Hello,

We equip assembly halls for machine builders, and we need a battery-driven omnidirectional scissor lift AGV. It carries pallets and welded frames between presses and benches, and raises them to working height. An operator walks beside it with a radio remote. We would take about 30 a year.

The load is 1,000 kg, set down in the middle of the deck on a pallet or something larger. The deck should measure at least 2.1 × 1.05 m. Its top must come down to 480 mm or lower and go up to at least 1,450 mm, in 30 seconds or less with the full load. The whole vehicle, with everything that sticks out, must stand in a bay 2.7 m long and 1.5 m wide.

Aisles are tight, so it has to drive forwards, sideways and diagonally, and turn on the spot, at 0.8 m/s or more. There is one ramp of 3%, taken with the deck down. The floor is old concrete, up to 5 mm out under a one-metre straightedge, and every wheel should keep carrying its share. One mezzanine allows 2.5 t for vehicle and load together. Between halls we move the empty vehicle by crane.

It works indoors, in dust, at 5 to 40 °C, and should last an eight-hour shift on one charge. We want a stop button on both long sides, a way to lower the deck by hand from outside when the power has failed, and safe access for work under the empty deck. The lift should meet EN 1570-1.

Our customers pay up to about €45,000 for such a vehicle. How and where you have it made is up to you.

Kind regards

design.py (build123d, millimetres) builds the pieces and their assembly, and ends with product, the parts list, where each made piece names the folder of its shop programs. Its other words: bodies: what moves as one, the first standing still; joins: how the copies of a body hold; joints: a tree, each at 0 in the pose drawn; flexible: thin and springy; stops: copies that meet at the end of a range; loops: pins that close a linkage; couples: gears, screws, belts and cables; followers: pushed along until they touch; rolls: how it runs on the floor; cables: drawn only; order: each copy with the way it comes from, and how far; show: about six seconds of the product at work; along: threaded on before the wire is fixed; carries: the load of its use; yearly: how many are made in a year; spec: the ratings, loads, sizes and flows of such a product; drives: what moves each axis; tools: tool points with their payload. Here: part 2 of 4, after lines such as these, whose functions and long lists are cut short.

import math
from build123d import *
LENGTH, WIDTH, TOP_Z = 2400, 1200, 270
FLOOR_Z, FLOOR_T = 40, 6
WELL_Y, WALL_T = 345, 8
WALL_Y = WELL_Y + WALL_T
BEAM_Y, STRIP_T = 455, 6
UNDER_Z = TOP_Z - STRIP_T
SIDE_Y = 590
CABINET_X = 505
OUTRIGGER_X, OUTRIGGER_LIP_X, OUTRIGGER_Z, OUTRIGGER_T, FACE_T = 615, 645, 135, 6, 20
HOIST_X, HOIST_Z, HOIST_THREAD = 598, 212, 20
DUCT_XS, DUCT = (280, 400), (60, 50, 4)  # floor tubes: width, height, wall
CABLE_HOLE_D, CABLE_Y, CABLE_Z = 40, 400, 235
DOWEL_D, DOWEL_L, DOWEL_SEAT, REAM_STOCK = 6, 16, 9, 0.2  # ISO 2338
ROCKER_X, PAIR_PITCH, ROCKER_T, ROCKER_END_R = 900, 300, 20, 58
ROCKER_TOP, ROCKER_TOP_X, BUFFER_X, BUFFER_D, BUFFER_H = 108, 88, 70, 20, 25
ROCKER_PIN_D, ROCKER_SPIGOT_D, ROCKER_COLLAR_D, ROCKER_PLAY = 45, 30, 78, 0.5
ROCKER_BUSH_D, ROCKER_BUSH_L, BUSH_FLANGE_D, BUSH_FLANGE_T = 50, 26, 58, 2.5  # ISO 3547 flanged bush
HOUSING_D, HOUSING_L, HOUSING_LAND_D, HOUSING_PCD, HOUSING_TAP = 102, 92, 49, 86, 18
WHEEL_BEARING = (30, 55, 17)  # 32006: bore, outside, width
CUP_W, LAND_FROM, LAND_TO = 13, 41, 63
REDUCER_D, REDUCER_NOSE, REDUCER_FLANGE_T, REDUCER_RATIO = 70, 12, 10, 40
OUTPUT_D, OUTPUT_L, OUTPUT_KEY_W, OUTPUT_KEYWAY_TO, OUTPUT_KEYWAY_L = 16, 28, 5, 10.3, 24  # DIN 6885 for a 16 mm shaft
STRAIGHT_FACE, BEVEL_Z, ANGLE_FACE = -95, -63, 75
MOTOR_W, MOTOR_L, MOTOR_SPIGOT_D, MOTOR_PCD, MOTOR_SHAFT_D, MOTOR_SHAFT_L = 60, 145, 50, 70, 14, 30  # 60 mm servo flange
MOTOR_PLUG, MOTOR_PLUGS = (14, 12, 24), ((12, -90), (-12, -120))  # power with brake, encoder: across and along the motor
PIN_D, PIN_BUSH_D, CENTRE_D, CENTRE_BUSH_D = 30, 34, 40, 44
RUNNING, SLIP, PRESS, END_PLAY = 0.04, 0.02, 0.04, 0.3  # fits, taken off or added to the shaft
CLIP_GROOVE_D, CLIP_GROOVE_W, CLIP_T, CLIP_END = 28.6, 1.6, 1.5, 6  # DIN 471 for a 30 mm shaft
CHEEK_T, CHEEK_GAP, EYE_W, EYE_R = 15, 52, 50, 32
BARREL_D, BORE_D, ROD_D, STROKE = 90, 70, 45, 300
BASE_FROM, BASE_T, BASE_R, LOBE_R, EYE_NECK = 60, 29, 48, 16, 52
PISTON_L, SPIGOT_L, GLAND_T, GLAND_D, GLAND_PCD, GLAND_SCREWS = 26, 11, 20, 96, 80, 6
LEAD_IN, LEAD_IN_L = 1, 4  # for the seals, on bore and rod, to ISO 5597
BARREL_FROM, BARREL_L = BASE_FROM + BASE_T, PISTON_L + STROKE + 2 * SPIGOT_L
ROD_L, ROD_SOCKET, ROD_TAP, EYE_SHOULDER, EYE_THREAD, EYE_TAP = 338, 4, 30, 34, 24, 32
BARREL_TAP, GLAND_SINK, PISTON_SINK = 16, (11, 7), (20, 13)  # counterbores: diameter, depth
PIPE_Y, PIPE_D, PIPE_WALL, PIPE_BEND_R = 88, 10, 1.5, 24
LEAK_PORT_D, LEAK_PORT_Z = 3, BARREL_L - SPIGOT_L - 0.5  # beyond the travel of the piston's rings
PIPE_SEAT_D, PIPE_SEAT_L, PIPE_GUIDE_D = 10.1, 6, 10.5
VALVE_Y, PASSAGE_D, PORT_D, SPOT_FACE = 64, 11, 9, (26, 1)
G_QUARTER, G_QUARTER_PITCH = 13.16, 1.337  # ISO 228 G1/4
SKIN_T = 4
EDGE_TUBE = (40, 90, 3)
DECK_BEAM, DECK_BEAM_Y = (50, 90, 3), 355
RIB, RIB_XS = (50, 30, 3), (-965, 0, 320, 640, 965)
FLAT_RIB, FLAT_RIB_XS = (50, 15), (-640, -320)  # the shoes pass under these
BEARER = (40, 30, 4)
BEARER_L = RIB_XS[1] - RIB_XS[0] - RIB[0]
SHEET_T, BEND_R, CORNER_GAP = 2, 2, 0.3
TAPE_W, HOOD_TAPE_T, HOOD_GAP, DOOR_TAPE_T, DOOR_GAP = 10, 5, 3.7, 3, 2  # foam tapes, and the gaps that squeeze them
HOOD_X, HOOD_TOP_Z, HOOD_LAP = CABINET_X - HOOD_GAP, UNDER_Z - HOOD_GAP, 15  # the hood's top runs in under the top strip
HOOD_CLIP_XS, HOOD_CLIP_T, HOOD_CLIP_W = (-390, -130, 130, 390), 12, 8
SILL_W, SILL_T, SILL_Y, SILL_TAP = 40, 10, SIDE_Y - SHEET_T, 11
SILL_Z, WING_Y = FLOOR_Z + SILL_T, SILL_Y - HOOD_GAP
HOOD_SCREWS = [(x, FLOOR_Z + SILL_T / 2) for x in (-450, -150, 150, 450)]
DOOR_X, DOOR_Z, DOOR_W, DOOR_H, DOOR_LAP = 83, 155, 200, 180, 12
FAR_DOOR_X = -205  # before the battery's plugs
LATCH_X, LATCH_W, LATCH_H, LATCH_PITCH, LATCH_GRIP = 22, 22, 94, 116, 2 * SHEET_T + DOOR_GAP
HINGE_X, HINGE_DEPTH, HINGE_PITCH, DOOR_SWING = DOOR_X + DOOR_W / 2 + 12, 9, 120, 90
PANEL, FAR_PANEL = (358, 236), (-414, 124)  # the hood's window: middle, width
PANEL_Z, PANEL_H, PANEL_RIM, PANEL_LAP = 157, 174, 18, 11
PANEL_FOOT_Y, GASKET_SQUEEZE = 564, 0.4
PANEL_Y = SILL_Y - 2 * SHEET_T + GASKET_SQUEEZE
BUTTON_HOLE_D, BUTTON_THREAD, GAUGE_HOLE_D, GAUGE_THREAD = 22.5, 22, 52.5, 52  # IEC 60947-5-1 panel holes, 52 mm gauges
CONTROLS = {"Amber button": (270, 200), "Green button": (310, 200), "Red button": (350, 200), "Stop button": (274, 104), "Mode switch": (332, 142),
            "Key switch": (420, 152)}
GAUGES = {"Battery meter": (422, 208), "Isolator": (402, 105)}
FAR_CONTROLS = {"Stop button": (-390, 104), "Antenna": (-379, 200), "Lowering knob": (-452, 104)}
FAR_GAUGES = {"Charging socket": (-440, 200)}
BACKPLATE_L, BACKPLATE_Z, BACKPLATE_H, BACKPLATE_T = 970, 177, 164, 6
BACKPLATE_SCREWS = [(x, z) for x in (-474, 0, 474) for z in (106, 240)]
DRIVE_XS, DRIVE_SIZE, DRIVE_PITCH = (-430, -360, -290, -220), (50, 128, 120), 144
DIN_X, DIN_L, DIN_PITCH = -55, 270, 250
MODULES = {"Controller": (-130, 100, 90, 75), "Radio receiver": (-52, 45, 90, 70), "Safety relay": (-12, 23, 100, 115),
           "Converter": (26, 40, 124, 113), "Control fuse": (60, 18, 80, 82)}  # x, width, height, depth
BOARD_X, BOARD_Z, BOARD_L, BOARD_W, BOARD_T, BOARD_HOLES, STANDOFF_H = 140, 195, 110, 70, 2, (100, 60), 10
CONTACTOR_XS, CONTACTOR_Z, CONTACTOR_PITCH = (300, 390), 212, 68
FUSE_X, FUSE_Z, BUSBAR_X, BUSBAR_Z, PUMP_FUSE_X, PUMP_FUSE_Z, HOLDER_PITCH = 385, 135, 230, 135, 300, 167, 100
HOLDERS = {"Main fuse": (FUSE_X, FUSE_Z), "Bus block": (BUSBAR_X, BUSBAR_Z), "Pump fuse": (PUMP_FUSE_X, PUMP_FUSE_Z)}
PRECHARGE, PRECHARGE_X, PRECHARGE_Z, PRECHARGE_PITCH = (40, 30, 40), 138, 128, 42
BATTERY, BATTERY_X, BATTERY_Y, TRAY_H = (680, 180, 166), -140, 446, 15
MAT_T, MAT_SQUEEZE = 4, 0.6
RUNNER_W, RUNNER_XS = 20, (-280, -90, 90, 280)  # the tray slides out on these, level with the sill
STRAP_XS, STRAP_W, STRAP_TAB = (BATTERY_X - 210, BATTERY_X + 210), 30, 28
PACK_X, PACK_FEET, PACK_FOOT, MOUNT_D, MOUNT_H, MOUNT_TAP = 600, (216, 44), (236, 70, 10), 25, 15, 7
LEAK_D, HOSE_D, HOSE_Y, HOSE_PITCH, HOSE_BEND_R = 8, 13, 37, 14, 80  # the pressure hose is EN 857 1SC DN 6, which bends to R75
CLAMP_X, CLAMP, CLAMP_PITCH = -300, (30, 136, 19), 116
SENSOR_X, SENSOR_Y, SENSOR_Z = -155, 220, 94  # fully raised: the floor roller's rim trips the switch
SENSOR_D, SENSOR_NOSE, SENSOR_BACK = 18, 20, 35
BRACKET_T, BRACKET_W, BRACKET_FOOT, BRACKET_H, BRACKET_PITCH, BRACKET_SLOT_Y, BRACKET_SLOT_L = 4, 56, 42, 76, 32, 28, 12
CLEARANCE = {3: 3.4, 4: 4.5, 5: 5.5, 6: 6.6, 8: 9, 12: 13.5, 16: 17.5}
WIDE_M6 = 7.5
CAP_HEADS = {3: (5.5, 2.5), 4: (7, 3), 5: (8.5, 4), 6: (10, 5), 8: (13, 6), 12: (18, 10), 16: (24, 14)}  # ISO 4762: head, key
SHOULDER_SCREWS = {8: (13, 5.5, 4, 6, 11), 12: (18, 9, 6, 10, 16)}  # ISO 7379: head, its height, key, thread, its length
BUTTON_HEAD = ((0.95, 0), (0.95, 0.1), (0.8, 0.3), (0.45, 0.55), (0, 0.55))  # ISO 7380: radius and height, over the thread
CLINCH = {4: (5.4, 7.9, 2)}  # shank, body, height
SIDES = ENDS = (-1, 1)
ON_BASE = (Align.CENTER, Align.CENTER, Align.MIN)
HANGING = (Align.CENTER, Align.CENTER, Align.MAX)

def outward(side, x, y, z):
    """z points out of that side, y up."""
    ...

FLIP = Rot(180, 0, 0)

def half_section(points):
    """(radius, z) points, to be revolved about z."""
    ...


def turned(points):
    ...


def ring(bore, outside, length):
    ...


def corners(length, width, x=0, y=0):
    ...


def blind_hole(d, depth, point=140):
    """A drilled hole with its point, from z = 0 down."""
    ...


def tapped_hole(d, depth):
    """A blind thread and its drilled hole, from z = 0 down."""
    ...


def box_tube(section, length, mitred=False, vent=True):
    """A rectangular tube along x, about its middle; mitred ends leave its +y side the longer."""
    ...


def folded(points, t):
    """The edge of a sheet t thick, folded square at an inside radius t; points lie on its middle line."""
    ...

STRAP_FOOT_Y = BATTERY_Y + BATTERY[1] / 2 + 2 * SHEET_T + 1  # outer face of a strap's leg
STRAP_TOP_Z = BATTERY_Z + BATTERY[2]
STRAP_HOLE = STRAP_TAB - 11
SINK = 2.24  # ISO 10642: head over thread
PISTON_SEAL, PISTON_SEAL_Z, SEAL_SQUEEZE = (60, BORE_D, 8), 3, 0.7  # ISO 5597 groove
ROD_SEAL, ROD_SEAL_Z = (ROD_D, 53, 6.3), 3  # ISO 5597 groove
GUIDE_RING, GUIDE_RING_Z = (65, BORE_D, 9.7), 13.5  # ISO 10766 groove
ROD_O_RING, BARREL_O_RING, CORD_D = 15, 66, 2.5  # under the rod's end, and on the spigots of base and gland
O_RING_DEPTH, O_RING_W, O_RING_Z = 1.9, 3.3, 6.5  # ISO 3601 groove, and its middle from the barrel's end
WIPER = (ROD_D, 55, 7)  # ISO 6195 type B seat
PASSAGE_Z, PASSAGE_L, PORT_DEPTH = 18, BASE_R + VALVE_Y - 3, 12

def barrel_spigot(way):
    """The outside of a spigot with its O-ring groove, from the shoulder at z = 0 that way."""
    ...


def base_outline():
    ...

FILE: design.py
def make_cylinder_base():
    """Bolted to the barrel, so that no weld draws the bore. Oil goes from the holding valve along a plugged cross drilling into the barrel."""
    side, valve, top = Location((0, -BASE_R, PASSAGE_Z), (90, 0, 0)), Pos(0, VALVE_Y) * FLIP, BASE_T + SPIGOT_L
    passages = [side * tapped_hole(G_QUARTER, PORT_DEPTH), side * blind_hole(PASSAGE_D, PASSAGE_L, 118),
                valve * tapped_hole(G_QUARTER, PORT_DEPTH), valve * blind_hole(PORT_D, PASSAGE_Z + 3, 118),
                Pos(0, 0, top) * blind_hole(PORT_D, top - PASSAGE_Z, 118)]
    spigot = Pos(0, 0, BASE_T) * turned([(0, 0), *barrel_spigot(1), (0, SPIGOT_L)])
    with BuildPart() as base:
        extrude(base_outline(), BASE_T)
        add(spigot)
        with PolarLocations(GLAND_PCD / 2, GLAND_SCREWS):
            Hole(CLEARANCE[6] / 2)
        with Locations((0, PIPE_Y)):
            Hole(PIPE_GUIDE_D / 2)
        with Locations((0, VALVE_Y)):
            Cylinder(SPOT_FACE[0] / 2, SPOT_FACE[1], align=ON_BASE, mode=Mode.SUBTRACT)
        for passage in passages:
            add(passage, mode=Mode.SUBTRACT)
    return base.part


def make_barrel():
    """The piston goes in from the base end, heel of the seal first, and never crosses the leak port."""
    bore, r, thread, seat = BORE_D / 2, BARREL_D / 2, tapped_hole(6, BARREL_TAP), blind_hole(PIPE_SEAT_D, PIPE_SEAT_L, 118)
    with BuildPart() as barrel:
        revolve(half_section([(bore + LEAD_IN, 0), (r, 0), (r, BARREL_L), (bore + LEAD_IN, BARREL_L), (bore, BARREL_L - LEAD_IN_L),
                              (bore, LEAD_IN_L)]), Axis.Z)
        with Locations(Pos(0, 0, BARREL_L), FLIP):
            with PolarLocations(GLAND_PCD / 2, GLAND_SCREWS):
                add(thread, mode=Mode.SUBTRACT)
        with Locations(Location((0, r, LEAK_PORT_Z), (-90, 0, 0))):
            add(seat, mode=Mode.SUBTRACT)
            Hole(LEAK_PORT_D / 2, r)
    return barrel.part


PIPE_FROM, PIPE_TOP, PIPE_END_Y = BASE_FROM - 20, BARREL_FROM + LEAK_PORT_Z, BARREL_D / 2 - PIPE_SEAT_L


def make_leak_pipe():
    with BuildPart() as pipe:
        with BuildLine(Plane.YZ) as path:
            FilletPolyline((PIPE_Y, PIPE_FROM), (PIPE_Y, PIPE_TOP), (PIPE_END_Y, PIPE_TOP), radius=PIPE_BEND_R)
        with BuildSketch(Plane((0, PIPE_Y, PIPE_FROM))):
            Circle(PIPE_D / 2)
            Circle(PIPE_D / 2 - PIPE_WALL, mode=Mode.SUBTRACT)
        sweep(path=path.line)
    return pipe.part


def make_gland():
    guide = ROD_D / 2
    with BuildPart() as gland:
        revolve(half_section([(guide, -SPIGOT_L), *barrel_spigot(-1)[::-1], (GLAND_D / 2, 0), (GLAND_D / 2, GLAND_T - 1),
                              (GLAND_D / 2 - 1, GLAND_T), (WIPER[1] / 2, GLAND_T), (WIPER[1] / 2, GLAND_T - WIPER[2]),
                              (guide + 1, GLAND_T - WIPER[2]), (guide, GLAND_T - WIPER[2] - 1)]), Axis.Z)
        with Locations((0, 0, ROD_SEAL_Z)):
            Cylinder(ROD_SEAL[1] / 2, ROD_SEAL[2], align=ON_BASE, mode=Mode.SUBTRACT)
        with Locations((0, 0, GLAND_T)):
            with PolarLocations(GLAND_PCD / 2, GLAND_SCREWS):
                CounterBoreHole(CLEARANCE[6] / 2, GLAND_SINK[0] / 2, GLAND_SINK[1])
    return gland.part


def make_piston():
    r, socket, recess = BORE_D / 2 - 0.25, PISTON_L - ROD_SOCKET, ROD_O_RING / 2 + CORD_D
    grooves = [point for (bore, _, width), z in ((PISTON_SEAL, PISTON_SEAL_Z), (GUIDE_RING, GUIDE_RING_Z))
               for point in ((r, z), (bore / 2, z), (bore / 2, z + width), (r, z + width))]
    return turned([(PISTON_SINK[0] / 2, 0), (r, 0), *grooves, (r, PISTON_L), (ROD_D / 2, PISTON_L), (ROD_D / 2, socket), (recess, socket),
                   (recess, socket - O_RING_DEPTH), (CLEARANCE[12] / 2, socket - O_RING_DEPTH), (CLEARANCE[12] / 2, PISTON_SINK[1]),
                   (PISTON_SINK[0] / 2, PISTON_SINK[1])])


def make_piston_rod():
    threads = [Pos(0, 0, ROD_L) * tapped_hole(EYE_THREAD, EYE_TAP), FLIP * tapped_hole(12, ROD_TAP)]
    r = (ROD_D - 2 * RUNNING) / 2
    with BuildPart() as rod:
        revolve(half_section([(0, 0), (r - 0.5, 0), (r, 0.5), (r, ROD_L - LEAD_IN_L), (r - LEAD_IN, ROD_L), (0, ROD_L)]), Axis.Z)
        add(threads, mode=Mode.SUBTRACT)
    return rod.part


# ======================================================================== Deck

def make_deck_skin():
    with BuildPart() as skin:
        with BuildSketch():
            RectangleRounded(LENGTH, WIDTH, 3)
        extrude(amount=SKIN_T)
    return skin.part


def make_deck_side():
    return box_tube(EDGE_TUBE, LENGTH - EDGE_TUBE[0], mitred=True)


def make_deck_end():
    return box_tube(EDGE_TUBE, WIDTH - EDGE_TUBE[0], mitred=True)


def make_deck_beam():
    return box_tube(DECK_BEAM, LENGTH - 2 * EDGE_TUBE[0])


def make_deck_rib():
    return box_tube(RIB, 2 * DECK_BEAM_Y)


def make_flat_rib():
    with BuildPart() as rib:
        Box(2 * (DECK_BEAM_Y - BEARER[0]), *FLAT_RIB)
    return rib.part


def make_track_bearer():
    return box_tube(BEARER, BEARER_L)


# ======================================================================== Cabinets: x along, y up, z out of the face

HOOD_DEPTH = SIDE_Y - BEAM_Y + HOOD_LAP
HOOD_FLAT_X = HOOD_X - BEND_R - SHEET_T  # where the face's bends begin
HOOD_END_Z, HOOD_FACE_Z = FLOOR_Z + HOOD_GAP, FLOOR_Z - FLOOR_T  # lower edges: the face laps over the floor's edge


def panel_screws(x, width):
    return corners(width + PANEL_RIM, PANEL_H - 2 * PANEL_RIM, x, PANEL_Z)


def panel_feet(x, width):
    return [x + end * width / 2 for end in ENDS]


def hood_openings(door_x, window):
    with BuildSketch() as openings:
        with Locations((door_x, DOOR_Z)):
            RectangleRounded(DOOR_W - 2 * DOOR_LAP, DOOR_H - 2 * DOOR_LAP, 4)
        with Locations((window[0], PANEL_Z)):
            RectangleRounded(window[1], PANEL_H, 8)
        for places, d in ((panel_screws(*window), CLEARANCE[4] + 0.5), (HOOD_SCREWS, CLEARANCE[5] + 0.5)):
            with Locations(*places):
                Circle(d / 2)
    return openings.sketch


def hood(door_x, window):
    """One sheet: the face, with its top and both ends folded back. No wire ends on it."""
    mid, bend, openings = SHEET_T / 2, BEND_R + SHEET_T, hood_openings(door_x, window)
    ends = Plane.XZ.offset(-HOOD_END_Z) * folded([(mid - HOOD_X, -HOOD_DEPTH), (mid - HOOD_X, -mid), (HOOD_X - mid, -mid),
                                                  (HOOD_X - mid, -HOOD_DEPTH)], SHEET_T)
    top = Plane.YZ * folded([(HOOD_FACE_Z, -mid), (HOOD_TOP_Z - mid, -mid), (HOOD_TOP_Z - mid, -HOOD_DEPTH)], SHEET_T)
    with BuildPart() as sheet:
        extrude(ends, HOOD_TOP_Z - bend - HOOD_END_Z, dir=(0, 1, 0))
        extrude(top, HOOD_FLAT_X, both=True)
        with Locations((0, HOOD_TOP_Z - mid, -bend)):
            Box(2 * (HOOD_X - SHEET_T - CORNER_GAP), SHEET_T, HOOD_DEPTH - bend, align=HANGING)
        with Locations(*[(end * (HOOD_X - mid), HOOD_END_Z, -bend) for end in ENDS]):
            Box(SHEET_T, HOOD_TOP_Z - SHEET_T - CORNER_GAP - HOOD_END_Z, HOOD_DEPTH - bend, align=(Align.CENTER, Align.MIN, Align.MAX))
        extrude(openings, SHEET_T, both=True, mode=Mode.SUBTRACT)
    return sheet.part


def make_cabinet_hood():
    return hood(DOOR_X, PANEL)


def make_battery_hood():
    return hood(FAR_DOOR_X, FAR_PANEL)


def make_hood_clip():
    """Hangs under the top strip; its ramp lifts the hood's top edge against the seal."""
    stop, ledge = BEAM_Y - HOOD_LAP - 2, HOOD_TOP_Z - SHEET_T
    back, tip, low = stop - HOOD_CLIP_W, BEAM_Y + 5, ledge - HOOD_CLIP_W
    with BuildPart() as clip:
        with BuildSketch():
            Polygon((back, low), (tip, low), (tip, ledge - 4), (tip - 10, ledge), (stop, ledge), (stop, UNDER_Z), (back, UNDER_Z), align=None)
        extrude(amount=HOOD_CLIP_T)
    return clip.part


SILL_L = 2 * HOOD_FLAT_X - 1
NEAR_SILL_TAPS = [(x, PANEL_FOOT_Y - SILL_Y) for x in panel_feet(*PANEL)]
FAR_SILL_TAPS = [*[(x, PANEL_FOOT_Y - SILL_Y) for x in panel_feet(*FAR_PANEL)], *[(-x, STRAP_FOOT_Y + STRAP_HOLE - SILL_Y) for x in STRAP_XS]]


def sill(taps):
    """Stiffens the floor's edge; the hood is screwed to its face at z = 0."""
    thread = tapped_hole(5, SILL_TAP)
    with BuildPart() as bar:
        with Locations((0, FLOOR_Z)):
            Box(SILL_L, SILL_T, SILL_W, align=(Align.CENTER, Align.MIN, Align.MAX))
        with Locations(*HOOD_SCREWS):
            add(thread, mode=Mode.SUBTRACT)
        with Locations(*[Location((x, SILL_Z, z), (-90, 0, 0)) for x, z in taps]):
            Hole(6 / 2)
    return bar.part


def make_near_sill():
    return sill(NEAR_SILL_TAPS)


def make_far_sill():
    return sill(FAR_SILL_TAPS)


LATCH_STUDS = [(LATCH_X, DOOR_Z + way * LATCH_PITCH / 2) for way in SIDES]


def make_door():
    with BuildPart() as door:
        with BuildSketch():
            with Locations((DOOR_X, DOOR_Z)):
                RectangleRounded(DOOR_W, DOOR_H, 3)
            with Locations((LATCH_X, DOOR_Z)):
                RectangleRounded(LATCH_W + 0.6, LATCH_H + 0.6, 3, mode=Mode.SUBTRACT)
            with Locations(*LATCH_STUDS):
                Circle(4 / 2, mode=Mode.SUBTRACT)
        extrude(amount=SHEET_T)
    return door.part


PANEL_TOP_Z, PANEL_FOOT = PANEL_Z + PANEL_H / 2 + PANEL_LAP, 32


def panel_holes(window, controls, gauges):
    with BuildSketch() as holes:
        for places, d in ((controls.values(), BUTTON_HOLE_D), (gauges.values(), GAUGE_HOLE_D), (panel_screws(*window), CLINCH[4][0])):
            with Locations(*places):
                Circle(d / 2)
    return holes.sketch


def panel(window, controls, gauges):
    """Stands on the sill behind the hood's window, and stays there, wired, when the hood comes off."""
    (x, width), mid, holes = window, SHEET_T / 2, panel_holes(window, controls, gauges)
    edge = Plane.YZ.offset(x) * folded([(PANEL_TOP_Z, mid), (SILL_Z + mid, mid), (SILL_Z + mid, -PANEL_FOOT)], SHEET_T)
    with BuildPart() as sheet:
        extrude(edge, width / 2 + PANEL_RIM, both=True)
        extrude(holes, SHEET_T, mode=Mode.SUBTRACT)
        with Locations(*[Location((foot, SILL_Z, PANEL_FOOT_Y - PANEL_Y), (90, 0, 0)) for foot in panel_feet(*window)]):
            Hole(WIDE_M6 / 2)
    return sheet.part


def make_control_panel():
    return panel(PANEL, CONTROLS, GAUGES)


def make_charging_panel():
    return panel(FAR_PANEL, FAR_CONTROLS, FAR_GAUGES)


def panel_gasket(x, width):
    with BuildPart() as gasket:
        with BuildSketch():
            with Locations((x, PANEL_Z)):
                RectangleRounded(width + 2 * PANEL_RIM, PANEL_H + 2 * PANEL_LAP, 4)
                RectangleRounded(width, PANEL_H, 8, mode=Mode.SUBTRACT)
            with Locations(*panel_screws(x, width)):
                Circle(3, mode=Mode.SUBTRACT)
        extrude(amount=SHEET_T)
    return gasket.part


def make_control_gasket():
    return panel_gasket(*PANEL)


def make_charging_gasket():
    return panel_gasket(*FAR_PANEL)


DRIVE_SCREWS = [(x, BACKPLATE_Z + way * DRIVE_PITCH / 2) for x in DRIVE_XS for way in SIDES]
DIN_SCREWS = [(DIN_X + end * DIN_PITCH / 2, BACKPLATE_Z) for end in ENDS]
SWITCHGEAR_SCREWS = [*[(x + end * CONTACTOR_PITCH / 2, CONTACTOR_Z) for x in CONTACTOR_XS for end in ENDS],
                     *[(x + end * HOLDER_PITCH / 2, z) for x, z in HOLDERS.values() for end in ENDS],
                     *[(PRECHARGE_X, PRECHARGE_Z + way * PRECHARGE_PITCH / 2) for way in SIDES]]
BOARD_SCREWS = corners(*BOARD_HOLES, BOARD_X, BOARD_Z)


def make_backplate():
    """Leads the drives' heat into the well wall."""
    with BuildPart() as plate:
        with BuildSketch():
            with Locations((0, BACKPLATE_Z)):
                RectangleRounded(BACKPLATE_L, BACKPLATE_H, 4)
            for places, d in ((BACKPLATE_SCREWS, WIDE_M6), (DRIVE_SCREWS + DIN_SCREWS + SWITCHGEAR_SCREWS, 4), (BOARD_SCREWS, 3)):
                with Locations(*places):
                    Circle(d / 2, mode=Mode.SUBTRACT)
        extrude(amount=BACKPLATE_T)
    return plate.part


def make_interface_board():
    with BuildPart() as board:
        Box(BOARD_L, BOARD_W, BOARD_T, align=ON_BASE)
        with Locations(*corners(*BOARD_HOLES)):
            Hole(3.2 / 2)
    return board.part


TRAY_L, TRAY_W = BATTERY[0] + 1, BATTERY[1] + 1  # inside
TRAY_LIP_L, TONGUE_TO = 340, STRAP_FOOT_Y + STRAP_TAB - BATTERY_Y
TONGUE_HOLES = [(x - BATTERY_X, STRAP_FOOT_Y + STRAP_HOLE - BATTERY_Y) for x in STRAP_XS]


def tray_tongues():
    with BuildSketch() as tongues:
        with Locations(*[(x, 0) for x, _ in TONGUE_HOLES]):
            RectangleRounded(STRAP_W, TONGUE_TO, 3, align=(Align.CENTER, Align.MIN))
        with Locations(*TONGUE_HOLES):
            Circle(WIDE_M6 / 2, mode=Mode.SUBTRACT)
    return tongues.sketch


def make_battery_tray():
    """The straps' screws hold it by two tongues; without them it slides out, with the battery on it."""
    mid, x, y, tongues = SHEET_T / 2, (TRAY_L + SHEET_T) / 2, (TRAY_W + SHEET_T) / 2, tray_tongues()
    long = folded([(-x, TRAY_H), (-x, mid), (x, mid), (x, TRAY_H)], SHEET_T)
    back, front = (folded([(0, mid), (way * y, mid), (way * y, TRAY_H)], SHEET_T) for way in SIDES)
    with BuildPart() as tray:
        extrude(Plane.XZ * long, TRAY_W / 2 - BEND_R, both=True)
        extrude(Plane.YZ * back, TRAY_L / 2 - BEND_R, both=True)
        extrude(Plane.YZ * front, TRAY_LIP_L / 2, both=True)
        extrude(tongues, SHEET_T)
    return tray.part


RUNNER_L = SILL_Y - SILL_W - WALL_Y - 10  # short of the wall's weld
RUNNER_Y = SILL_Y - SILL_W - RUNNER_L / 2


def make_battery_runner():
    with BuildPart() as runner:
        Box(RUNNER_W, RUNNER_L, SILL_T)
    return runner.part


def make_battery_mat():
    with BuildPart() as mat:
        with BuildSketch():
            RectangleRounded(TRAY_L - 2 * BEND_R, TRAY_W - 2 * BEND_R, 5)
        extrude(amount=MAT_T)
    return mat.part


STRAP_LINE = [(WALL_Y + SHEET_T / 2, STRAP_TOP_Z + SHEET_T + STRAP_TAB), (WALL_Y + SHEET_T / 2, STRAP_TOP_Z + SHEET_T / 2),
              (STRAP_FOOT_Y - SHEET_T / 2, STRAP_TOP_Z + SHEET_T / 2),
              (STRAP_FOOT_Y - SHEET_T / 2, SILL_Z + 1.5 * SHEET_T), (STRAP_FOOT_Y + STRAP_TAB, SILL_Z + 1.5 * SHEET_T)]


def make_battery_strap():
    with BuildPart() as strap:
        extrude(Plane.YZ * folded(STRAP_LINE, SHEET_T), STRAP_W / 2, both=True)
        with Locations(Location((0, WALL_Y, STRAP_TOP_Z + SHEET_T + STRAP_HOLE), (90, 0, 0)), Pos(0, STRAP_FOOT_Y + STRAP_HOLE, SILL_Z + SHEET_T)):
            Cylinder(WIDE_M6 / 2, 4 * SHEET_T, mode=Mode.SUBTRACT)
    return strap.part


def make_switch_bracket():
    mid = BRACKET_T / 2
    with BuildPart() as bracket:
        extrude(Plane.YZ * folded([(-BRACKET_FOOT, mid), (-mid, mid), (-mid, BRACKET_H)], BRACKET_T), BRACKET_W / 2, both=True)
        with BuildSketch():
            with Locations(*[(end * BRACKET_PITCH / 2, -BRACKET_SLOT_Y) for end in ENDS]):
                SlotOverall(BRACKET_SLOT_L, CLEARANCE[6])
        extrude(amount=BRACKET_T, mode=Mode.SUBTRACT)
        with Locations((0, 0, SENSOR_Z - FLOOR_Z)):
            Cylinder((SENSOR_D + 0.5) / 2, 4 * BRACKET_T, rotation=(90, 0, 0), mode=Mode.SUBTRACT)
    return bracket.part


# ======================================================================== Bought: fasteners, bearings, seals

def hexagon(across_flats, z):
    with BuildSketch(Plane.XY.offset(z)) as sketch:
        RegularPolygon(across_flats / 2, 6, major_radius=False)
    return sketch.sketch


def make_cap_screw(d, length):
    head, key = CAP_HEADS[d]
    with BuildPart() as screw:
        Cylinder(head / 2, d, align=ON_BASE)
        Cylinder(d / 2, length, align=HANGING)
        extrude(hexagon(key, d), -0.55 * d, mode=Mode.SUBTRACT)
    return screw.part


def make_shoulder_screw(d, length):
    head, height, key, thread, thread_l = SHOULDER_SCREWS[d]
    with BuildPart() as screw:
        Cylinder(head / 2, height, align=ON_BASE)
        Cylinder((d - RUNNING) / 2, length, align=HANGING)
        Cylinder(thread / 2, length + thread_l, align=HANGING)
        extrude(hexagon(key, height), -0.6 * height, mode=Mode.SUBTRACT)
    return screw.part


def make_sunk_screw(d, length):
    with BuildPart() as screw:
        revolve(half_section([(0, 0), (SINK * d / 2, 0), (d / 2, (1 - SINK) * d / 2), (d / 2, -length), (0, -length)]), Axis.Z)
        extrude(hexagon(2 * d / 3, 0), -0.4 * d, mode=Mode.SUBTRACT)
    return screw.part

def make_button_screw(d, length):
    with BuildPart() as screw:
        revolve(half_section([(0, -length), (d / 2, -length), (d / 2, 0), *[(d * r, d * z) for r, z in BUTTON_HEAD]]), Axis.Z)
        extrude(hexagon(d / 2 + 0.5, d * BUTTON_HEAD[-1][1]), -d / 3, mode=Mode.SUBTRACT)
    return screw.part


def hex_bolt(across_flats, height, d, length):
    with BuildPart() as bolt:
        extrude(hexagon(across_flats, 0), height)
        Cylinder(d / 2, length, align=HANGING)
    return bolt.part


def hex_nut(across_flats, height, d):
    with BuildPart() as nut:
        extrude(hexagon(across_flats, 0), height)
        Hole(d / 2)
    return nut.part


def make_clinch_nut(d):
    shank, body, height = CLINCH[d]
    return turned([(d / 2, -0.9), (shank / 2, -0.9), (shank / 2, 0), (body / 2, 0), (body / 2, height), (d / 2, height)])


def make_latch_stud():
    with BuildPart() as stud:
        Cylinder(4 / 2, 10, align=ON_BASE)
    return stud.part


def make_standoff():
    with BuildPart() as standoff:
        extrude(hexagon(5.5, 0), STANDOFF_H)
        Cylinder(3 / 2, 5, align=HANGING)
        with Locations((0, 0, STANDOFF_H)):
            Hole(3 / 2, 7)
    return standoff.part


def make_lock_nut():
    with BuildPart() as nut:
        Cylinder(45 / 2, 7, align=HANGING)
        Hole(WHEEL_BEARING[0] / 2)
        with PolarLocations(45 / 2, 4):
            Box(4, 5, 7, align=HANGING, mode=Mode.SUBTRACT)
    return nut.part


def make_dowel():
    with BuildPart() as dowel:
        Cylinder(DOWEL_D / 2, DOWEL_L, align=ON_BASE)
        chamfer(dowel.edges().filter_by(GeomType.CIRCLE), 0.6)
    return dowel.part


def make_circlip():
    with BuildPart() as clip:
        with BuildSketch():
            Circle(18)
            with Locations((0, 17)):
                RectangleRounded(13, 6, 2)
            Circle(CLIP_GROOVE_D / 2, mode=Mode.SUBTRACT)
            Rectangle(2, 25, align=(Align.CENTER, Align.MIN), mode=Mode.SUBTRACT)
        extrude(amount=CLIP_T)
    return clip.part


def make_rocker_bush():
    bore, r, flange = ROCKER_PIN_D / 2, ROCKER_BUSH_D / 2, BUSH_FLANGE_D / 2
    tip = BUSH_FLANGE_T - ROCKER_BUSH_L
    return turned([(bore, tip), (r - 0.6, tip), (r, tip + 1.8), (r, 0), (flange, 0), (flange, BUSH_FLANGE_T),
                   (bore + 1, BUSH_FLANGE_T), (bore, BUSH_FLANGE_T - 1)])


def eased_ring(bore, outside, length, edge=0.5):
    """A bush, seal or bearing ring, with its edges broken."""
    with BuildPart() as piece:
        Cylinder(outside / 2, length, align=ON_BASE)
        Hole(bore / 2)
        chamfer(piece.edges().filter_by(GeomType.CIRCLE), edge)
    return piece.part


def make_bearing_cone():
    """Inner ring and rollers; z = 0 is the cup's back face."""
    bore, width = WHEEL_BEARING[0] / 2, WHEEL_BEARING[2]
    return turned([(bore, 0), (21.5, 0), (25, CUP_W), (21, width), (bore + 1, width), (bore, width - 1)])


def make_bearing_cup():
    r = WHEEL_BEARING[1] / 2
    return turned([(21.55, 0), (r - 1, 0), (r, 1), (r, CUP_W), (25.05, CUP_W)])


def make_grommet(t):
    r = CABLE_HOLE_D / 2
    return turned([(r - 3, -2), (r + 3, -2), (r + 3, 0), (r, 0), (r, t), (r + 1.5, t), (r, t + 3), (r - 3, t + 3)])


def make_duct_grommet():
    width, height = (size - 2 * DUCT[2] for size in DUCT[:2])
    with BuildPart() as grommet:
        with BuildSketch():
            RectangleRounded(width, height, 5)
        extrude(amount=2 * WALL_T)
        with BuildSketch():
            RectangleRounded(width + 6, height + 6, 8)
        extrude(amount=-2)
        with BuildSketch():
            RectangleRounded(width - 3, height - 3, 3.5)
        extrude(amount=2 * WALL_T, both=True, mode=Mode.SUBTRACT)
    return grommet.part


def make_hoist_ring():
    """A swivel on an M20 stud, with its link hanging."""
    with BuildPart() as hoist:
        revolve(half_section([(0, -FACE_T), (HOIST_THREAD / 2, -FACE_T), (HOIST_THREAD / 2, 0), (31, 0), (31, 38), (25, 44), (25, 80), (17, 88),
                              (0, 88)]), Axis.Z)
        with BuildSketch(Plane.XY.offset(70)) as link:
            with Locations((0, -48)):
                SlotOverall(104, 60, rotation=90)
                SlotOverall(76, 32, rotation=90, mode=Mode.SUBTRACT)
        loop = extrude(amount=7, both=True, mode=Mode.PRIVATE)
        add(loop.fillet(6, loop.edges().filter_by(Plane.XY)))
    return hoist.part


def make_rocker_buffer():
    return turned([(0, -12), (3, -12), (3, 0), (BUFFER_D / 2, 0), (BUFFER_D / 2, BUFFER_H - 4), (BUFFER_D / 2 - 1.5, BUFFER_H), (0, BUFFER_H)])


# ======================================================================== Bought: wheel drives

STRAIGHT_MOUNT = Pos(0, 0, STRAIGHT_FACE)
ANGLE_MOUNT = Pos(ANGLE_FACE, 0, BEVEL_Z) * Rot(0, -90, 0) * Rot(0, 0, -90)
COUPLING_D, COUPLING_L, PINION_D, CARRIER_D = 26, 36, 12, 30
STRAIGHT_PINION, ANGLE_PINION = COUPLING_L + 1, ANGLE_FACE - CARRIER_D / 2 - 1  # reach from the motor's flange
UNIT_GAP = 0.05


def planet_carrier(gap=0):
    r, wide, back = CARRIER_D / 2 + gap, 22 + gap, STRAIGHT_FACE + STRAIGHT_PINION + UNIT_GAP - gap
    return turned([(0, back), (r, back), (r, -24 - gap), (wide, -24 - gap), (wide, gap - 8), (r, gap - 8), (r, REDUCER_NOSE), (0, REDUCER_NOSE)])


def rotor_core(gap=0):
    r, wide, back = MOTOR_SHAFT_D / 2 + gap, 15 + gap, 25 - MOTOR_L - gap
    return turned([(0, back), (r, back), (r, -70 - gap), (wide, -70 - gap), (wide, gap - 20), (r, gap - 20), (r, MOTOR_SHAFT_L), (0, MOTOR_SHAFT_L)])


def reducer_case(mount, back, first_hole, pinion):
    room = planet_carrier(UNIT_GAP)
    with BuildPart() as case:
        revolve(half_section([(0, back), (REDUCER_D / 2, back), (REDUCER_D / 2, -ROCKER_T - REDUCER_FLANGE_T),
                              (HOUSING_D / 2, -ROCKER_T - REDUCER_FLANGE_T), (HOUSING_D / 2, -ROCKER_T),
                              ((REDUCER_D - SLIP) / 2, -ROCKER_T), ((REDUCER_D - SLIP) / 2, REDUCER_NOSE - 1), (REDUCER_D / 2 - 1, REDUCER_NOSE),
                              (0, REDUCER_NOSE)]), Axis.Z)
        with Locations(mount):
            Box(MOTOR_W, MOTOR_W, 28, align=ON_BASE)
            Box(46, 46, 55, align=ON_BASE)
            Cylinder(MOTOR_SPIGOT_D / 2, 4, align=ON_BASE, mode=Mode.SUBTRACT)
            Cylinder(COUPLING_D / 2 + UNIT_GAP, COUPLING_L, align=ON_BASE, mode=Mode.SUBTRACT)
            Cylinder(PINION_D / 2 + UNIT_GAP, pinion + 2, align=ON_BASE, mode=Mode.SUBTRACT)
            with PolarLocations(MOTOR_PCD / 2, 4, 45):
                Cylinder(5 / 2, 12, align=ON_BASE, mode=Mode.SUBTRACT)
        add(room, mode=Mode.SUBTRACT)
        with Locations((0, 0, -ROCKER_T)):
            with PolarLocations(HOUSING_PCD / 2, 4, first_hole):
                Cylinder(CLEARANCE[8] / 2, REDUCER_FLANGE_T, align=HANGING, mode=Mode.SUBTRACT)
    return case.part


def make_straight_reducer():
    return reducer_case(STRAIGHT_MOUNT, STRAIGHT_FACE + 28, 0, STRAIGHT_PINION)


def make_angle_reducer():
    return reducer_case(ANGLE_MOUNT, BEVEL_Z - 33, 45, ANGLE_PINION)


def make_reducer_output():
    carrier = planet_carrier()
    with BuildPart() as shaft:
        add(carrier)
        with Locations((0, 0, REDUCER_NOSE)):
            Cylinder((OUTPUT_D - SLIP) / 2, OUTPUT_L, align=ON_BASE)
        with Locations((0, 0, REDUCER_NOSE + 3)):
            Box(OUTPUT_KEYWAY_TO - 0.3, OUTPUT_KEY_W - SLIP, 20, align=(Align.MIN, Align.CENTER, Align.MIN))
    return shaft.part


MOTOR_KEY_W, MOTOR_KEY_TO = 5, 9  # DIN 6885 for a 14 mm shaft


def make_reducer_input(pinion):
    bore, r = MOTOR_SHAFT_D / 2, COUPLING_D / 2
    with BuildPart() as coupling:
        revolve(half_section([(bore, 6), (bore + 1, 5), (r, 5), (r, COUPLING_L), (PINION_D / 2, COUPLING_L), (PINION_D / 2, pinion), (0, pinion),
                              (0, MOTOR_SHAFT_L), (bore, MOTOR_SHAFT_L)]), Axis.Z)
        Box(MOTOR_KEY_TO + 0.3, MOTOR_KEY_W, MOTOR_SHAFT_L, align=(Align.MIN, Align.CENTER, Align.MIN), mode=Mode.SUBTRACT)
    return coupling.part


def make_wheel_motor():
    """Flange, stator, brake and encoder cap, from z = 0 down; the plugs stand on +y."""
    room = rotor_core(UNIT_GAP)
    with BuildPart() as motor:
        Box(MOTOR_W, MOTOR_W, MOTOR_L, align=HANGING)
        with PolarLocations(MOTOR_PCD / 2, 4, 45):
            Hole(CLEARANCE[5] / 2)
        with Locations(*[(x, y, -8) for x, y in corners(MOTOR_W, MOTOR_W)]):
            Box(21, 21, MOTOR_L, align=HANGING, mode=Mode.SUBTRACT)
        Cylinder((MOTOR_SPIGOT_D - SLIP) / 2, 3, align=ON_BASE)
        with Locations(*[(x, MOTOR_W / 2, z) for x, z in MOTOR_PLUGS]):
            Box(*MOTOR_PLUG, align=(Align.CENTER, Align.MIN, Align.CENTER))
        add(room, mode=Mode.SUBTRACT)
    return motor.part


def make_motor_rotor():
    core = rotor_core()
    with BuildPart() as rotor:
        add(core)
        with Locations((0, 0, MOTOR_SHAFT_L - 2)):
            Box(MOTOR_KEY_TO, MOTOR_KEY_W - SLIP, 20, align=(Align.MIN, Align.CENTER, Align.MAX))
    return rotor.part


# ======================================================================== Bought: hydraulics

def make_rod_eye():
    with BuildPart() as eye:
        Cylinder(EYE_R, EYE_W, rotation=(90, 0, 0))
        Cylinder(20, EYE_SHOULDER, align=HANGING)
        Cylinder(EYE_THREAD / 2, EYE_SHOULDER + 28, align=HANGING)
        Cylinder(PIN_D / 2, EYE_W, rotation=(90, 0, 0), mode=Mode.SUBTRACT)
    return eye.part


def make_guide_ring():
    band = ring(GUIDE_RING[0], BORE_D - RUNNING, 9.5)
    with BuildPart() as guide:
        add(band)
        Box(BORE_D, 2, BORE_D, align=(Align.MIN, Align.CENTER, Align.CENTER), mode=Mode.SUBTRACT)
    return guide.part


VALVE_L, VALVE_SEAT = 36, BASE_FROM + SPOT_FACE[1]


def make_holding_valve():
    with BuildPart() as valve:
        extrude(hexagon(22, 0), VALVE_L - 10)
        Cylinder(7, VALVE_L, align=ON_BASE)
        Cylinder(G_QUARTER / 2, PORT_DEPTH - 2, align=HANGING)
        Hole(3)
    return valve.part


def make_port_plug():
    with BuildPart() as plug:
        Cylinder(G_QUARTER / 2, PORT_DEPTH - 2, align=HANGING)
        extrude(hexagon(7, 0), -5, mode=Mode.SUBTRACT)
    return plug.part


def make_o_ring(bore):
    with BuildPart() as seal:
        Torus((bore + CORD_D) / 2, CORD_D / 2)
    return seal.part


LEAK_UNION_D, LEAK_UNION_L = 17, 36


def make_leak_union():
    """Pushed on by hand; the pipe's end lies on z = 0."""
    r, half, bore = LEAK_UNION_D / 2, LEAK_UNION_L / 2, PIPE_D / 2
    return turned([(3, -half), (r, -half), (r, half), (bore + 1, half), (bore, half - 1), (bore, 0), (3, 0)])


def make_hose_clamp():
    with BuildPart() as clamp:
        with BuildSketch(Plane.YZ):
            Rectangle(*CLAMP[1:], align=(Align.CENTER, Align.MIN))
            for d, way in ((HOSE_D, -1), (LEAK_D, 1)):
                with GridLocations(2 * HOSE_Y + way * HOSE_PITCH, 0, 2, 1):
                    SlotOverall(2 * d, d, rotation=90, mode=Mode.SUBTRACT)
        extrude(amount=CLAMP[0] / 2, both=True)
        with GridLocations(0, CLAMP_PITCH, 1, 2):
            Hole(WIDE_M6 / 2)
    return clamp.part


PACK_AXIS_Z, MANIFOLD, PUMP_MOTOR_L, TANK = 92, (120, 70, 150), 180, (190, 205, 165)
UNION_PITCH, UNION_L, TANK_NECK, TIE_PITCH, TIE_L, SOLENOID_X, CARTRIDGE = 36, 22, (96, 15), 90, 12, -20, (20, 14)
PUMP_STUDS, SOLENOID_PLUG = [Location((end * 20, 50, PUMP_MOTOR_L - 35), (-90, 0, 0)) for end in ENDS], (-36, 0, 22)
THERMAL_PLUG, GAUGE_PORT = Location((72, 0, 30), (0, 90, 0)), Location((MANIFOLD[0] / 2, 0, PACK_AXIS_Z), (0, 90, 0))
RELEASE_H, PRESSURE_SENSOR_L = 52, 50


def make_pack_mount():
    return turned([(0, -FLOOR_T), (3, -FLOOR_T), (3, 0), (MOUNT_D / 2, 0), (MOUNT_D / 2, MOUNT_H), (3, MOUNT_H), (3, MOUNT_H - MOUNT_TAP),
                   (0, MOUNT_H - MOUNT_TAP)])


def make_pump_manifold():
    with BuildPart() as manifold:
        Box(*MANIFOLD, align=ON_BASE)
        Box(*PACK_FOOT, align=ON_BASE)
        with Locations(*corners(*PACK_FEET)):
            Hole(WIDE_M6 / 2)
        with Locations(*[Location((-MANIFOLD[0] / 2, y, z), (0, -90, 0)) for y, z in corners(UNION_PITCH, UNION_PITCH, 0, PACK_AXIS_Z)]):
            Cylinder(9, UNION_L, align=ON_BASE)  # two pressure and two leak-oil unions
        with Locations(outward(-1, 0, MANIFOLD[1] / 2, PACK_AXIS_Z)):
            Cylinder(TANK_NECK[0] / 2, TANK_NECK[1], align=ON_BASE)
        with Locations(*[outward(1, end * TIE_PITCH / 2, MANIFOLD[1] / 2, PACK_AXIS_Z) for end in ENDS]):
            Hole(6 / 2, TIE_L + 4)
        with Locations((SOLENOID_X, 0, MANIFOLD[2])):
            Hole(CARTRIDGE[0] / 2, CARTRIDGE[1] + 4)
        with Locations(GAUGE_PORT):
            Hole(G_QUARTER / 2, PORT_DEPTH + 2)
        with BuildSketch(Plane.XY.offset(MANIFOLD[2])):
            with Locations((32, 0)):
                RegularPolygon(13, 6)  # relief valve
        extrude(amount=28)
    return manifold.part


def make_pump_motor():
    with BuildPart() as motor:
        Cylinder(62, PUMP_MOTOR_L, align=ON_BASE)
        fillet(motor.edges().sort_by(Axis.Z)[-1], 12)
        with Locations(*PUMP_STUDS):
            Cylinder(6, 26, align=ON_BASE)
        with Locations(THERMAL_PLUG):
            Box(16, 12, 14, align=HANGING)
        with GridLocations(TIE_PITCH, 0, 2, 1):
            Cylinder(6 / 2, TIE_L, align=HANGING)  # tie bolts
    return motor.part


def make_oil_tank():
    with BuildPart() as tank:
        Box(*TANK, align=(Align.CENTER, Align.MAX, Align.CENTER))
        fillet(tank.edges(), 16)
        with Locations((40, -50, TANK[2] / 2)):
            Cylinder(20, 22, align=ON_BASE)  # filler and breather
        Cylinder(TANK_NECK[0] / 2, TANK_NECK[1], rotation=(90, 0, 0), align=ON_BASE, mode=Mode.SUBTRACT)
    return tank.part


def make_pressure_sensor():
    with BuildPart() as sensor:
        extrude(hexagon(22, 0), 10)
        Cylinder(10, PRESSURE_SENSOR_L - 12, align=ON_BASE)
        Cylinder(6, PRESSURE_SENSOR_L, align=ON_BASE)  # M12 plug
        Cylinder(G_QUARTER / 2, PORT_DEPTH - 2, align=HANGING)
    return sensor.part


def make_lowering_solenoid():
    with BuildPart() as coil:
        Cylinder(18, 40, align=ON_BASE)
        Cylinder(7, RELEASE_H, align=ON_BASE)  # manual release, for a pull cable
        Cylinder(CARTRIDGE[0] / 2, CARTRIDGE[1], align=HANGING)
        with Locations(SOLENOID_PLUG):
            Box(24, 26, 26, align=(Align.MIN, Align.CENTER, Align.CENTER))
    return coil.part


# ======================================================================== Bought: electrics and cabinet fittings

DEVICE_DEPTH = 40


def panel_device(thread, head):
    """A threaded body behind the panel at z = 0, and the section of its head."""
    return half_section([(0, -DEVICE_DEPTH), (thread / 2, -DEVICE_DEPTH), (thread / 2, 0), *head, (0, head[-1][1])])


def make_push_button():
    with BuildPart() as button:
        revolve(panel_device(BUTTON_THREAD, [(15, 0), (15, 8), (12, 9), (12, 13), (10, 14)]), Axis.Z)
    return button.part


def make_lamp():
    with BuildPart() as lamp:
        revolve(panel_device(BUTTON_THREAD, [(16, 0), (16, 4), (14, 4), (14, 14)]), Axis.Z)
        fillet(lamp.edges().filter_by(GeomType.CIRCLE).sort_by(Axis.Z)[-1], 8)
    return lamp.part


def make_sounder():
    with BuildPart() as sounder:
        revolve(panel_device(BUTTON_THREAD, [(15, 0), (15, 5), (13, 7), (5, 7), (5, 4)]), Axis.Z)
    return sounder.part


def make_antenna():
    with BuildPart() as antenna:
        revolve(panel_device(BUTTON_THREAD, [(24, 0), (24, 8), (18, 14)]), Axis.Z)
    return antenna.part


def make_stop_button():
    with BuildPart() as button:
        revolve(panel_device(BUTTON_THREAD, [(15, 0), (15, 10), (10, 12), (10, 20), (20, 20), (20, 32)]), Axis.Z)
        fillet(button.edges().filter_by(GeomType.CIRCLE).sort_by(Axis.Z)[-1], 7)
    return button.part


def make_lowering_knob():
    with BuildPart() as knob:
        revolve(panel_device(BUTTON_THREAD, [(15, 0), (15, 4), (5, 6), (5, 22), (16, 25), (16, 30), (12, 33)]), Axis.Z)
    return knob.part


def make_rotary_switch():
    with BuildPart() as switch:
        revolve(panel_device(BUTTON_THREAD, [(15, 0), (15, 9), (12, 11)]), Axis.Z)
        Box(6, 24, 24, align=ON_BASE)
    return switch.part


def square_gauge(width, height):
    with BuildPart() as gauge:
        Cylinder(GAUGE_THREAD / 2, DEVICE_DEPTH, align=HANGING)
        with BuildSketch():
            RectangleRounded(width, width, 5)
        extrude(amount=height)
    return gauge.part


def make_battery_meter():
    body = square_gauge(68, 6)
    with BuildPart() as meter:
        add(body)
        with Locations((0, 4, 6)):
            Box(54, 42, 2, mode=Mode.SUBTRACT)
    return meter.part


def make_isolator():
    body = square_gauge(60, 8)
    with BuildPart() as isolator:
        add(body)
        Cylinder(22, 14, align=ON_BASE)
        with BuildSketch():
            SlotOverall(50, 12, rotation=90)
        extrude(amount=30)
    return isolator.part


def make_charging_socket():
    body = square_gauge(60, 4)
    with BuildPart() as socket:
        add(body)
        with Locations((0, 0, 4)):
            with GridLocations(20, 0, 2, 1):
                Hole(5, 25)
    return socket.part


EAR_T = 3


def eared(size, ears, hole=5):
    """A case with two screw ears, at plus and minus ears."""
    with BuildPart() as case:
        Box(*size, align=ON_BASE)
        Box(max(2 * ears[0] + 12, 20), max(2 * ears[1] + 12, 20), EAR_T, align=ON_BASE)
        with Locations(ears, (-ears[0], -ears[1])):
            Hole(hole / 2)
    return case.part


DRIVE_PLUGS = ((10, 45), (10, 10))  # motor, encoder; a pair of each
PLUG_H, INLET_X, INLET_DEPTH, TERMINAL_LEDGE = 12, 16, 50, 15


def make_servo_drive():
    case = eared(DRIVE_SIZE, (0, DRIVE_PITCH / 2))
    with BuildPart() as drive:
        add(case)
        with Locations(*[(way * x, y, DRIVE_SIZE[2]) for x, y in DRIVE_PLUGS for way in ENDS]):
            Box(18, 20, PLUG_H, align=ON_BASE)
        with Locations((INLET_X, -(DRIVE_SIZE[1] + PLUG_H) / 2, INLET_DEPTH)):
            Box(18, PLUG_H, 24)
    return drive.part


CONTACTOR, HOLDER = (54, 54, 58), (86, 30, 28)


def switchgear(size, pitch):
    """A moulded body with two terminal studs."""
    case = eared(size, (pitch / 2, 0))
    with BuildPart() as unit:
        add(case)
        with Locations(*[(end * size[0] / 3, 0, size[2]) for end in ENDS]):
            Cylinder(4, PLUG_H, align=ON_BASE)
    return unit.part


BUS_OUTLETS, OUTLET_H = (-30, -10, 10, 30), 6


def make_bus_block():
    body = switchgear(HOLDER, HOLDER_PITCH)
    with BuildPart() as block:
        add(body)
        with Locations(*[(x, -(HOLDER[1] + OUTLET_H) / 2, HOLDER[2] / 2) for x in BUS_OUTLETS]):
            Box(16, OUTLET_H, 16)
    return block.part


def make_din_rail():  # IEC 60715 top hat 35 x 7.5
    with BuildPart() as rail:
        with BuildSketch(Plane.YZ):
            Polygon((0, 0), (13.5, 0), (13.5, 6.5), (17.5, 6.5), (17.5, 7.5), (12.5, 7.5), (12.5, 1), (0, 1), align=None)
            mirror(about=Plane.YZ)
        extrude(amount=DIN_L / 2, both=True)
        with GridLocations(DIN_PITCH, 0, 2, 1):
            Hole(5 / 2)
    return rail.part


def rail_module(name):
    """A case whose two catches snap behind the rail's lips."""
    _, width, height, depth = MODULES[name]
    with BuildPart() as module:
        with Locations((0, 0, 4)):
            Box(width, height, depth - 4, align=ON_BASE)
        with Locations(*[(0, way * height / 2, depth) for way in SIDES]):
            Box(width, 2 * TERMINAL_LEDGE, 2 * TERMINAL_LEDGE, mode=Mode.SUBTRACT)
        with BuildSketch(Plane.YZ):
            Polygon((0, 4), (18, 4), (17, 6), (17, 6.5), (17.55, 6.5), (17.55, 7.5), (0, 7.5), align=None)
            mirror(about=Plane.YZ)
        extrude(amount=width, both=True, mode=Mode.SUBTRACT)
    return module.part


BATTERY_PLUGS = {"plus": (55, 130), "minus": (10, 130), "charge": (-25, 40), "CAN": (10, 40)}


def make_battery():
    with BuildPart() as battery:
        Box(*BATTERY, align=ON_BASE)
        fillet(battery.edges(), 4)
        with Locations(*[Location((BATTERY[0] / 2, y, z), (0, 90, 0)) for y, z in BATTERY_PLUGS.values()]):
            Cylinder(9, PLUG_H, align=ON_BASE)
        with BuildSketch(Plane.XY.offset(BATTERY[2] / 2)):
            with Locations(*[(end * 120, BATTERY[1] / 2) for end in ENDS]):  # handles
                RectangleRounded(126, 84, 16)
                RectangleRounded(106, 64, 6, mode=Mode.SUBTRACT)
        extrude(amount=8, both=True)
    return battery.part


def make_limit_switch():
    """Inductive; its collar lies on z = 0 and its face looks along +z."""
    with BuildPart() as switch:
        extrude(hexagon(24, 0), 4)
        with Locations((0, 0, SENSOR_NOSE)):
            Cylinder(SENSOR_D / 2, SENSOR_NOSE + SENSOR_BACK, align=HANGING)
    return switch.part


def make_latch_housing():
    """Fitted from behind the door; z = 0 is the door's face."""
    with BuildPart() as housing:
        with BuildSketch(Plane.XY.offset(1)):
            RectangleRounded(LATCH_W, LATCH_H, 3)
        extrude(amount=-1 - SHEET_T)
        with BuildSketch(Plane.XY.offset(-SHEET_T)):
            RectangleRounded(LATCH_W + 8, LATCH_PITCH + 14, 3)
        extrude(amount=-SHEET_T)
        Cylinder(10, LATCH_GRIP, align=HANGING)
        Hole(14.1 / 2)
        with GridLocations(0, LATCH_PITCH, 1, 2):
            Hole(CLEARANCE[4] / 2)
        with Locations((-9, -12.5, -2 * SHEET_T), (12.5, 9, -2 * SHEET_T)):
            Box(5, 5, DOOR_GAP + 3, align=HANGING)  # the cam's two stops
    return housing.part


def make_latch_cam():
    """The cam's ramp draws the door onto its seal from behind the hood; the wing turns it, and pulls the door open."""
    with BuildPart() as cam:
        with BuildSketch(Plane.XY.offset(-LATCH_GRIP - 1.5)) as tongue:
            SlotCenterPoint((-20, 0), (0, 0), 20)
        extrude(amount=-1.5)
        extrude(tongue.sketch, 1.5, taper=70)
        with Locations((0, 0, -LATCH_GRIP)):
            Cylinder(14 / 2, LATCH_GRIP + 5, align=ON_BASE)
        with BuildSketch(Plane.XY.offset(1.1)):
            SlotOverall(LATCH_H - 24, 8, rotation=90)
        extrude(amount=10)
        with BuildSketch(Plane.XY.offset(11)):
            SlotOverall(LATCH_H - 16, 16, rotation=90)
        extrude(amount=3)
    return cam.part


def make_hinge_leaf():
    """The hood's half of a concealed hinge, about its pin along y; +z is toward the face."""
    seat = HINGE_DEPTH - SHEET_T
    with BuildPart() as leaf:
        Cylinder(2.5, 36, rotation=(90, 0, 0))
        with BuildSketch(Plane.XZ.offset(-18), Plane.XZ.offset(10)):
            Polygon((-5, seat), (-5, -5), (5, -5), (18, seat - 3), (18, seat), align=None)
        extrude(amount=8)
    return leaf.part


def make_hinge_knuckle():
    """A gooseneck: it reaches round the opening's edge to the door."""
    seat = HINGE_DEPTH + DOOR_GAP
    with BuildPart() as knuckle:
        with BuildSketch(Plane.XZ):
            Circle(31)
            Circle(27, mode=Mode.SUBTRACT)
            with Locations((0, seat)):
                Rectangle(50, 50, align=(Align.MAX, Align.MAX), mode=Mode.INTERSECT)
            with Locations((-27, seat)):
                Rectangle(20, 3, align=(Align.MAX, Align.MAX))
            Rectangle(4, 31, align=(Align.MIN, Align.MAX))
            Circle(5.5)
            Circle(2.55, mode=Mode.SUBTRACT)
        extrude(amount=9.9, both=True)
    return knuckle.part


def make_door_seal():
    with BuildPart() as tape:
        with BuildSketch():
            RectangleRounded(DOOR_W, DOOR_H, 3)
            Rectangle(DOOR_W - 2 * TAPE_W, DOOR_H - 2 * TAPE_W, mode=Mode.SUBTRACT)
        extrude(amount=-DOOR_TAPE_T)
    return tape.part


def make_hood_seal():
    """One loop of tape: under the top strip, down the diaphragms, out over the floor and along its edge."""
    back, edge = BEAM_Y - SIDE_Y - TAPE_W - 2, WING_Y - SIDE_Y
    with BuildPart() as tape:
        with BuildSketch(Plane((0, FLOOR_Z, back))):
            Rectangle(2 * CABINET_X, UNDER_Z - FLOOR_Z, align=(Align.CENTER, Align.MIN))
            Rectangle(2 * (CABINET_X - HOOD_TAPE_T), UNDER_Z - FLOOR_Z - HOOD_TAPE_T, align=(Align.CENTER, Align.MIN), mode=Mode.SUBTRACT)
        extrude(amount=TAPE_W)
        with Locations(*[(end * (CABINET_X + HOOD_FLAT_X) / 2, FLOOR_Z + HOOD_TAPE_T / 2, back) for end in ENDS]):
            Box(CABINET_X - HOOD_FLAT_X, HOOD_TAPE_T, edge + HOOD_TAPE_T - back, align=ON_BASE)
        with Locations((0, FLOOR_Z - FLOOR_T / 2, edge)):
            Box(2 * CABINET_X, FLOOR_T, HOOD_TAPE_T, align=ON_BASE)
    return tape.part


# ======================================================================== The copies: place, body, joins and order of assembly

PLACES, BODIES, PLACE_OF = {}, {"chassis": []}, {}
JOINS, JOINTS, STOPS, LOOPS, COUPLES, FOLLOWERS, DRIVES, TYRES, ORDER = [], [], [], [], [], [], [], [], []
MOTORS, DEVICES, CYLINDERS = {}, {}, {}  # frames that cables and hoses end on
SIDE_NAME, END_NAME = {-1: "near", 1: "far"}, {-1: "front", 1: "rear"}
UP, DOWN = Vector(0, 0, 1), Vector(0, 0, -1)


def put(piece, at, body="chassis"):
    """Adds a copy of the piece, and gives its name."""
    PLACES.setdefault(piece, []).append(at)
    copy = f"{piece}-{len(PLACES[piece])}"
    BODIES.setdefault(body, []).append(copy)
    PLACE_OF[copy] = at
    return copy


def listed(vector):
    return [round(v, 6) + 0.0 for v in vector]


def step(copies, way=1, travel=60):
    """A step of assembly. way: where the copies come from, or 1 or -1 for along their own z."""
    copies = [copies] if isinstance(copies, str) else list(copies)
    if isinstance(way, int):
        way = PLACE_OF[copies[0]].z_axis.direction * way
    return {"put": copies, "from": listed(way), "travel": travel}


def path_step(copy, *moves):
    """A step with several straight moves, from the copy's place outward."""
    return {"put": [copy], "path": [listed(move) for move in moves]}


def group(name, first, steps):
    """A sub-assembly that is built aside, on its first copy."""
    ORDER.append({"group": name, "steps": [{"put": [first]}, *steps]})
    return "@" + name


def join(how, copy, *others):
    JOINS.extend([copy, other, how] for other in others)
    return copy


def hinge(name, on, at, **more):
    """The body of that name turns about the z axis of at."""
    JOINTS.append({"name": name, "type": "hinge", "on": on, "moves": name, "at": listed(at.position), "axis": listed(at.z_axis.direction), **more})


def screws(piece, frame, places, z, body="chassis", travel=45):
    return step([put(piece, frame * Pos(x, y, z), body) for x, y in places], 1, travel)


def bush(piece, at, seat, body, way=1):
    return step(join("press", put(piece, at, body), seat), way)
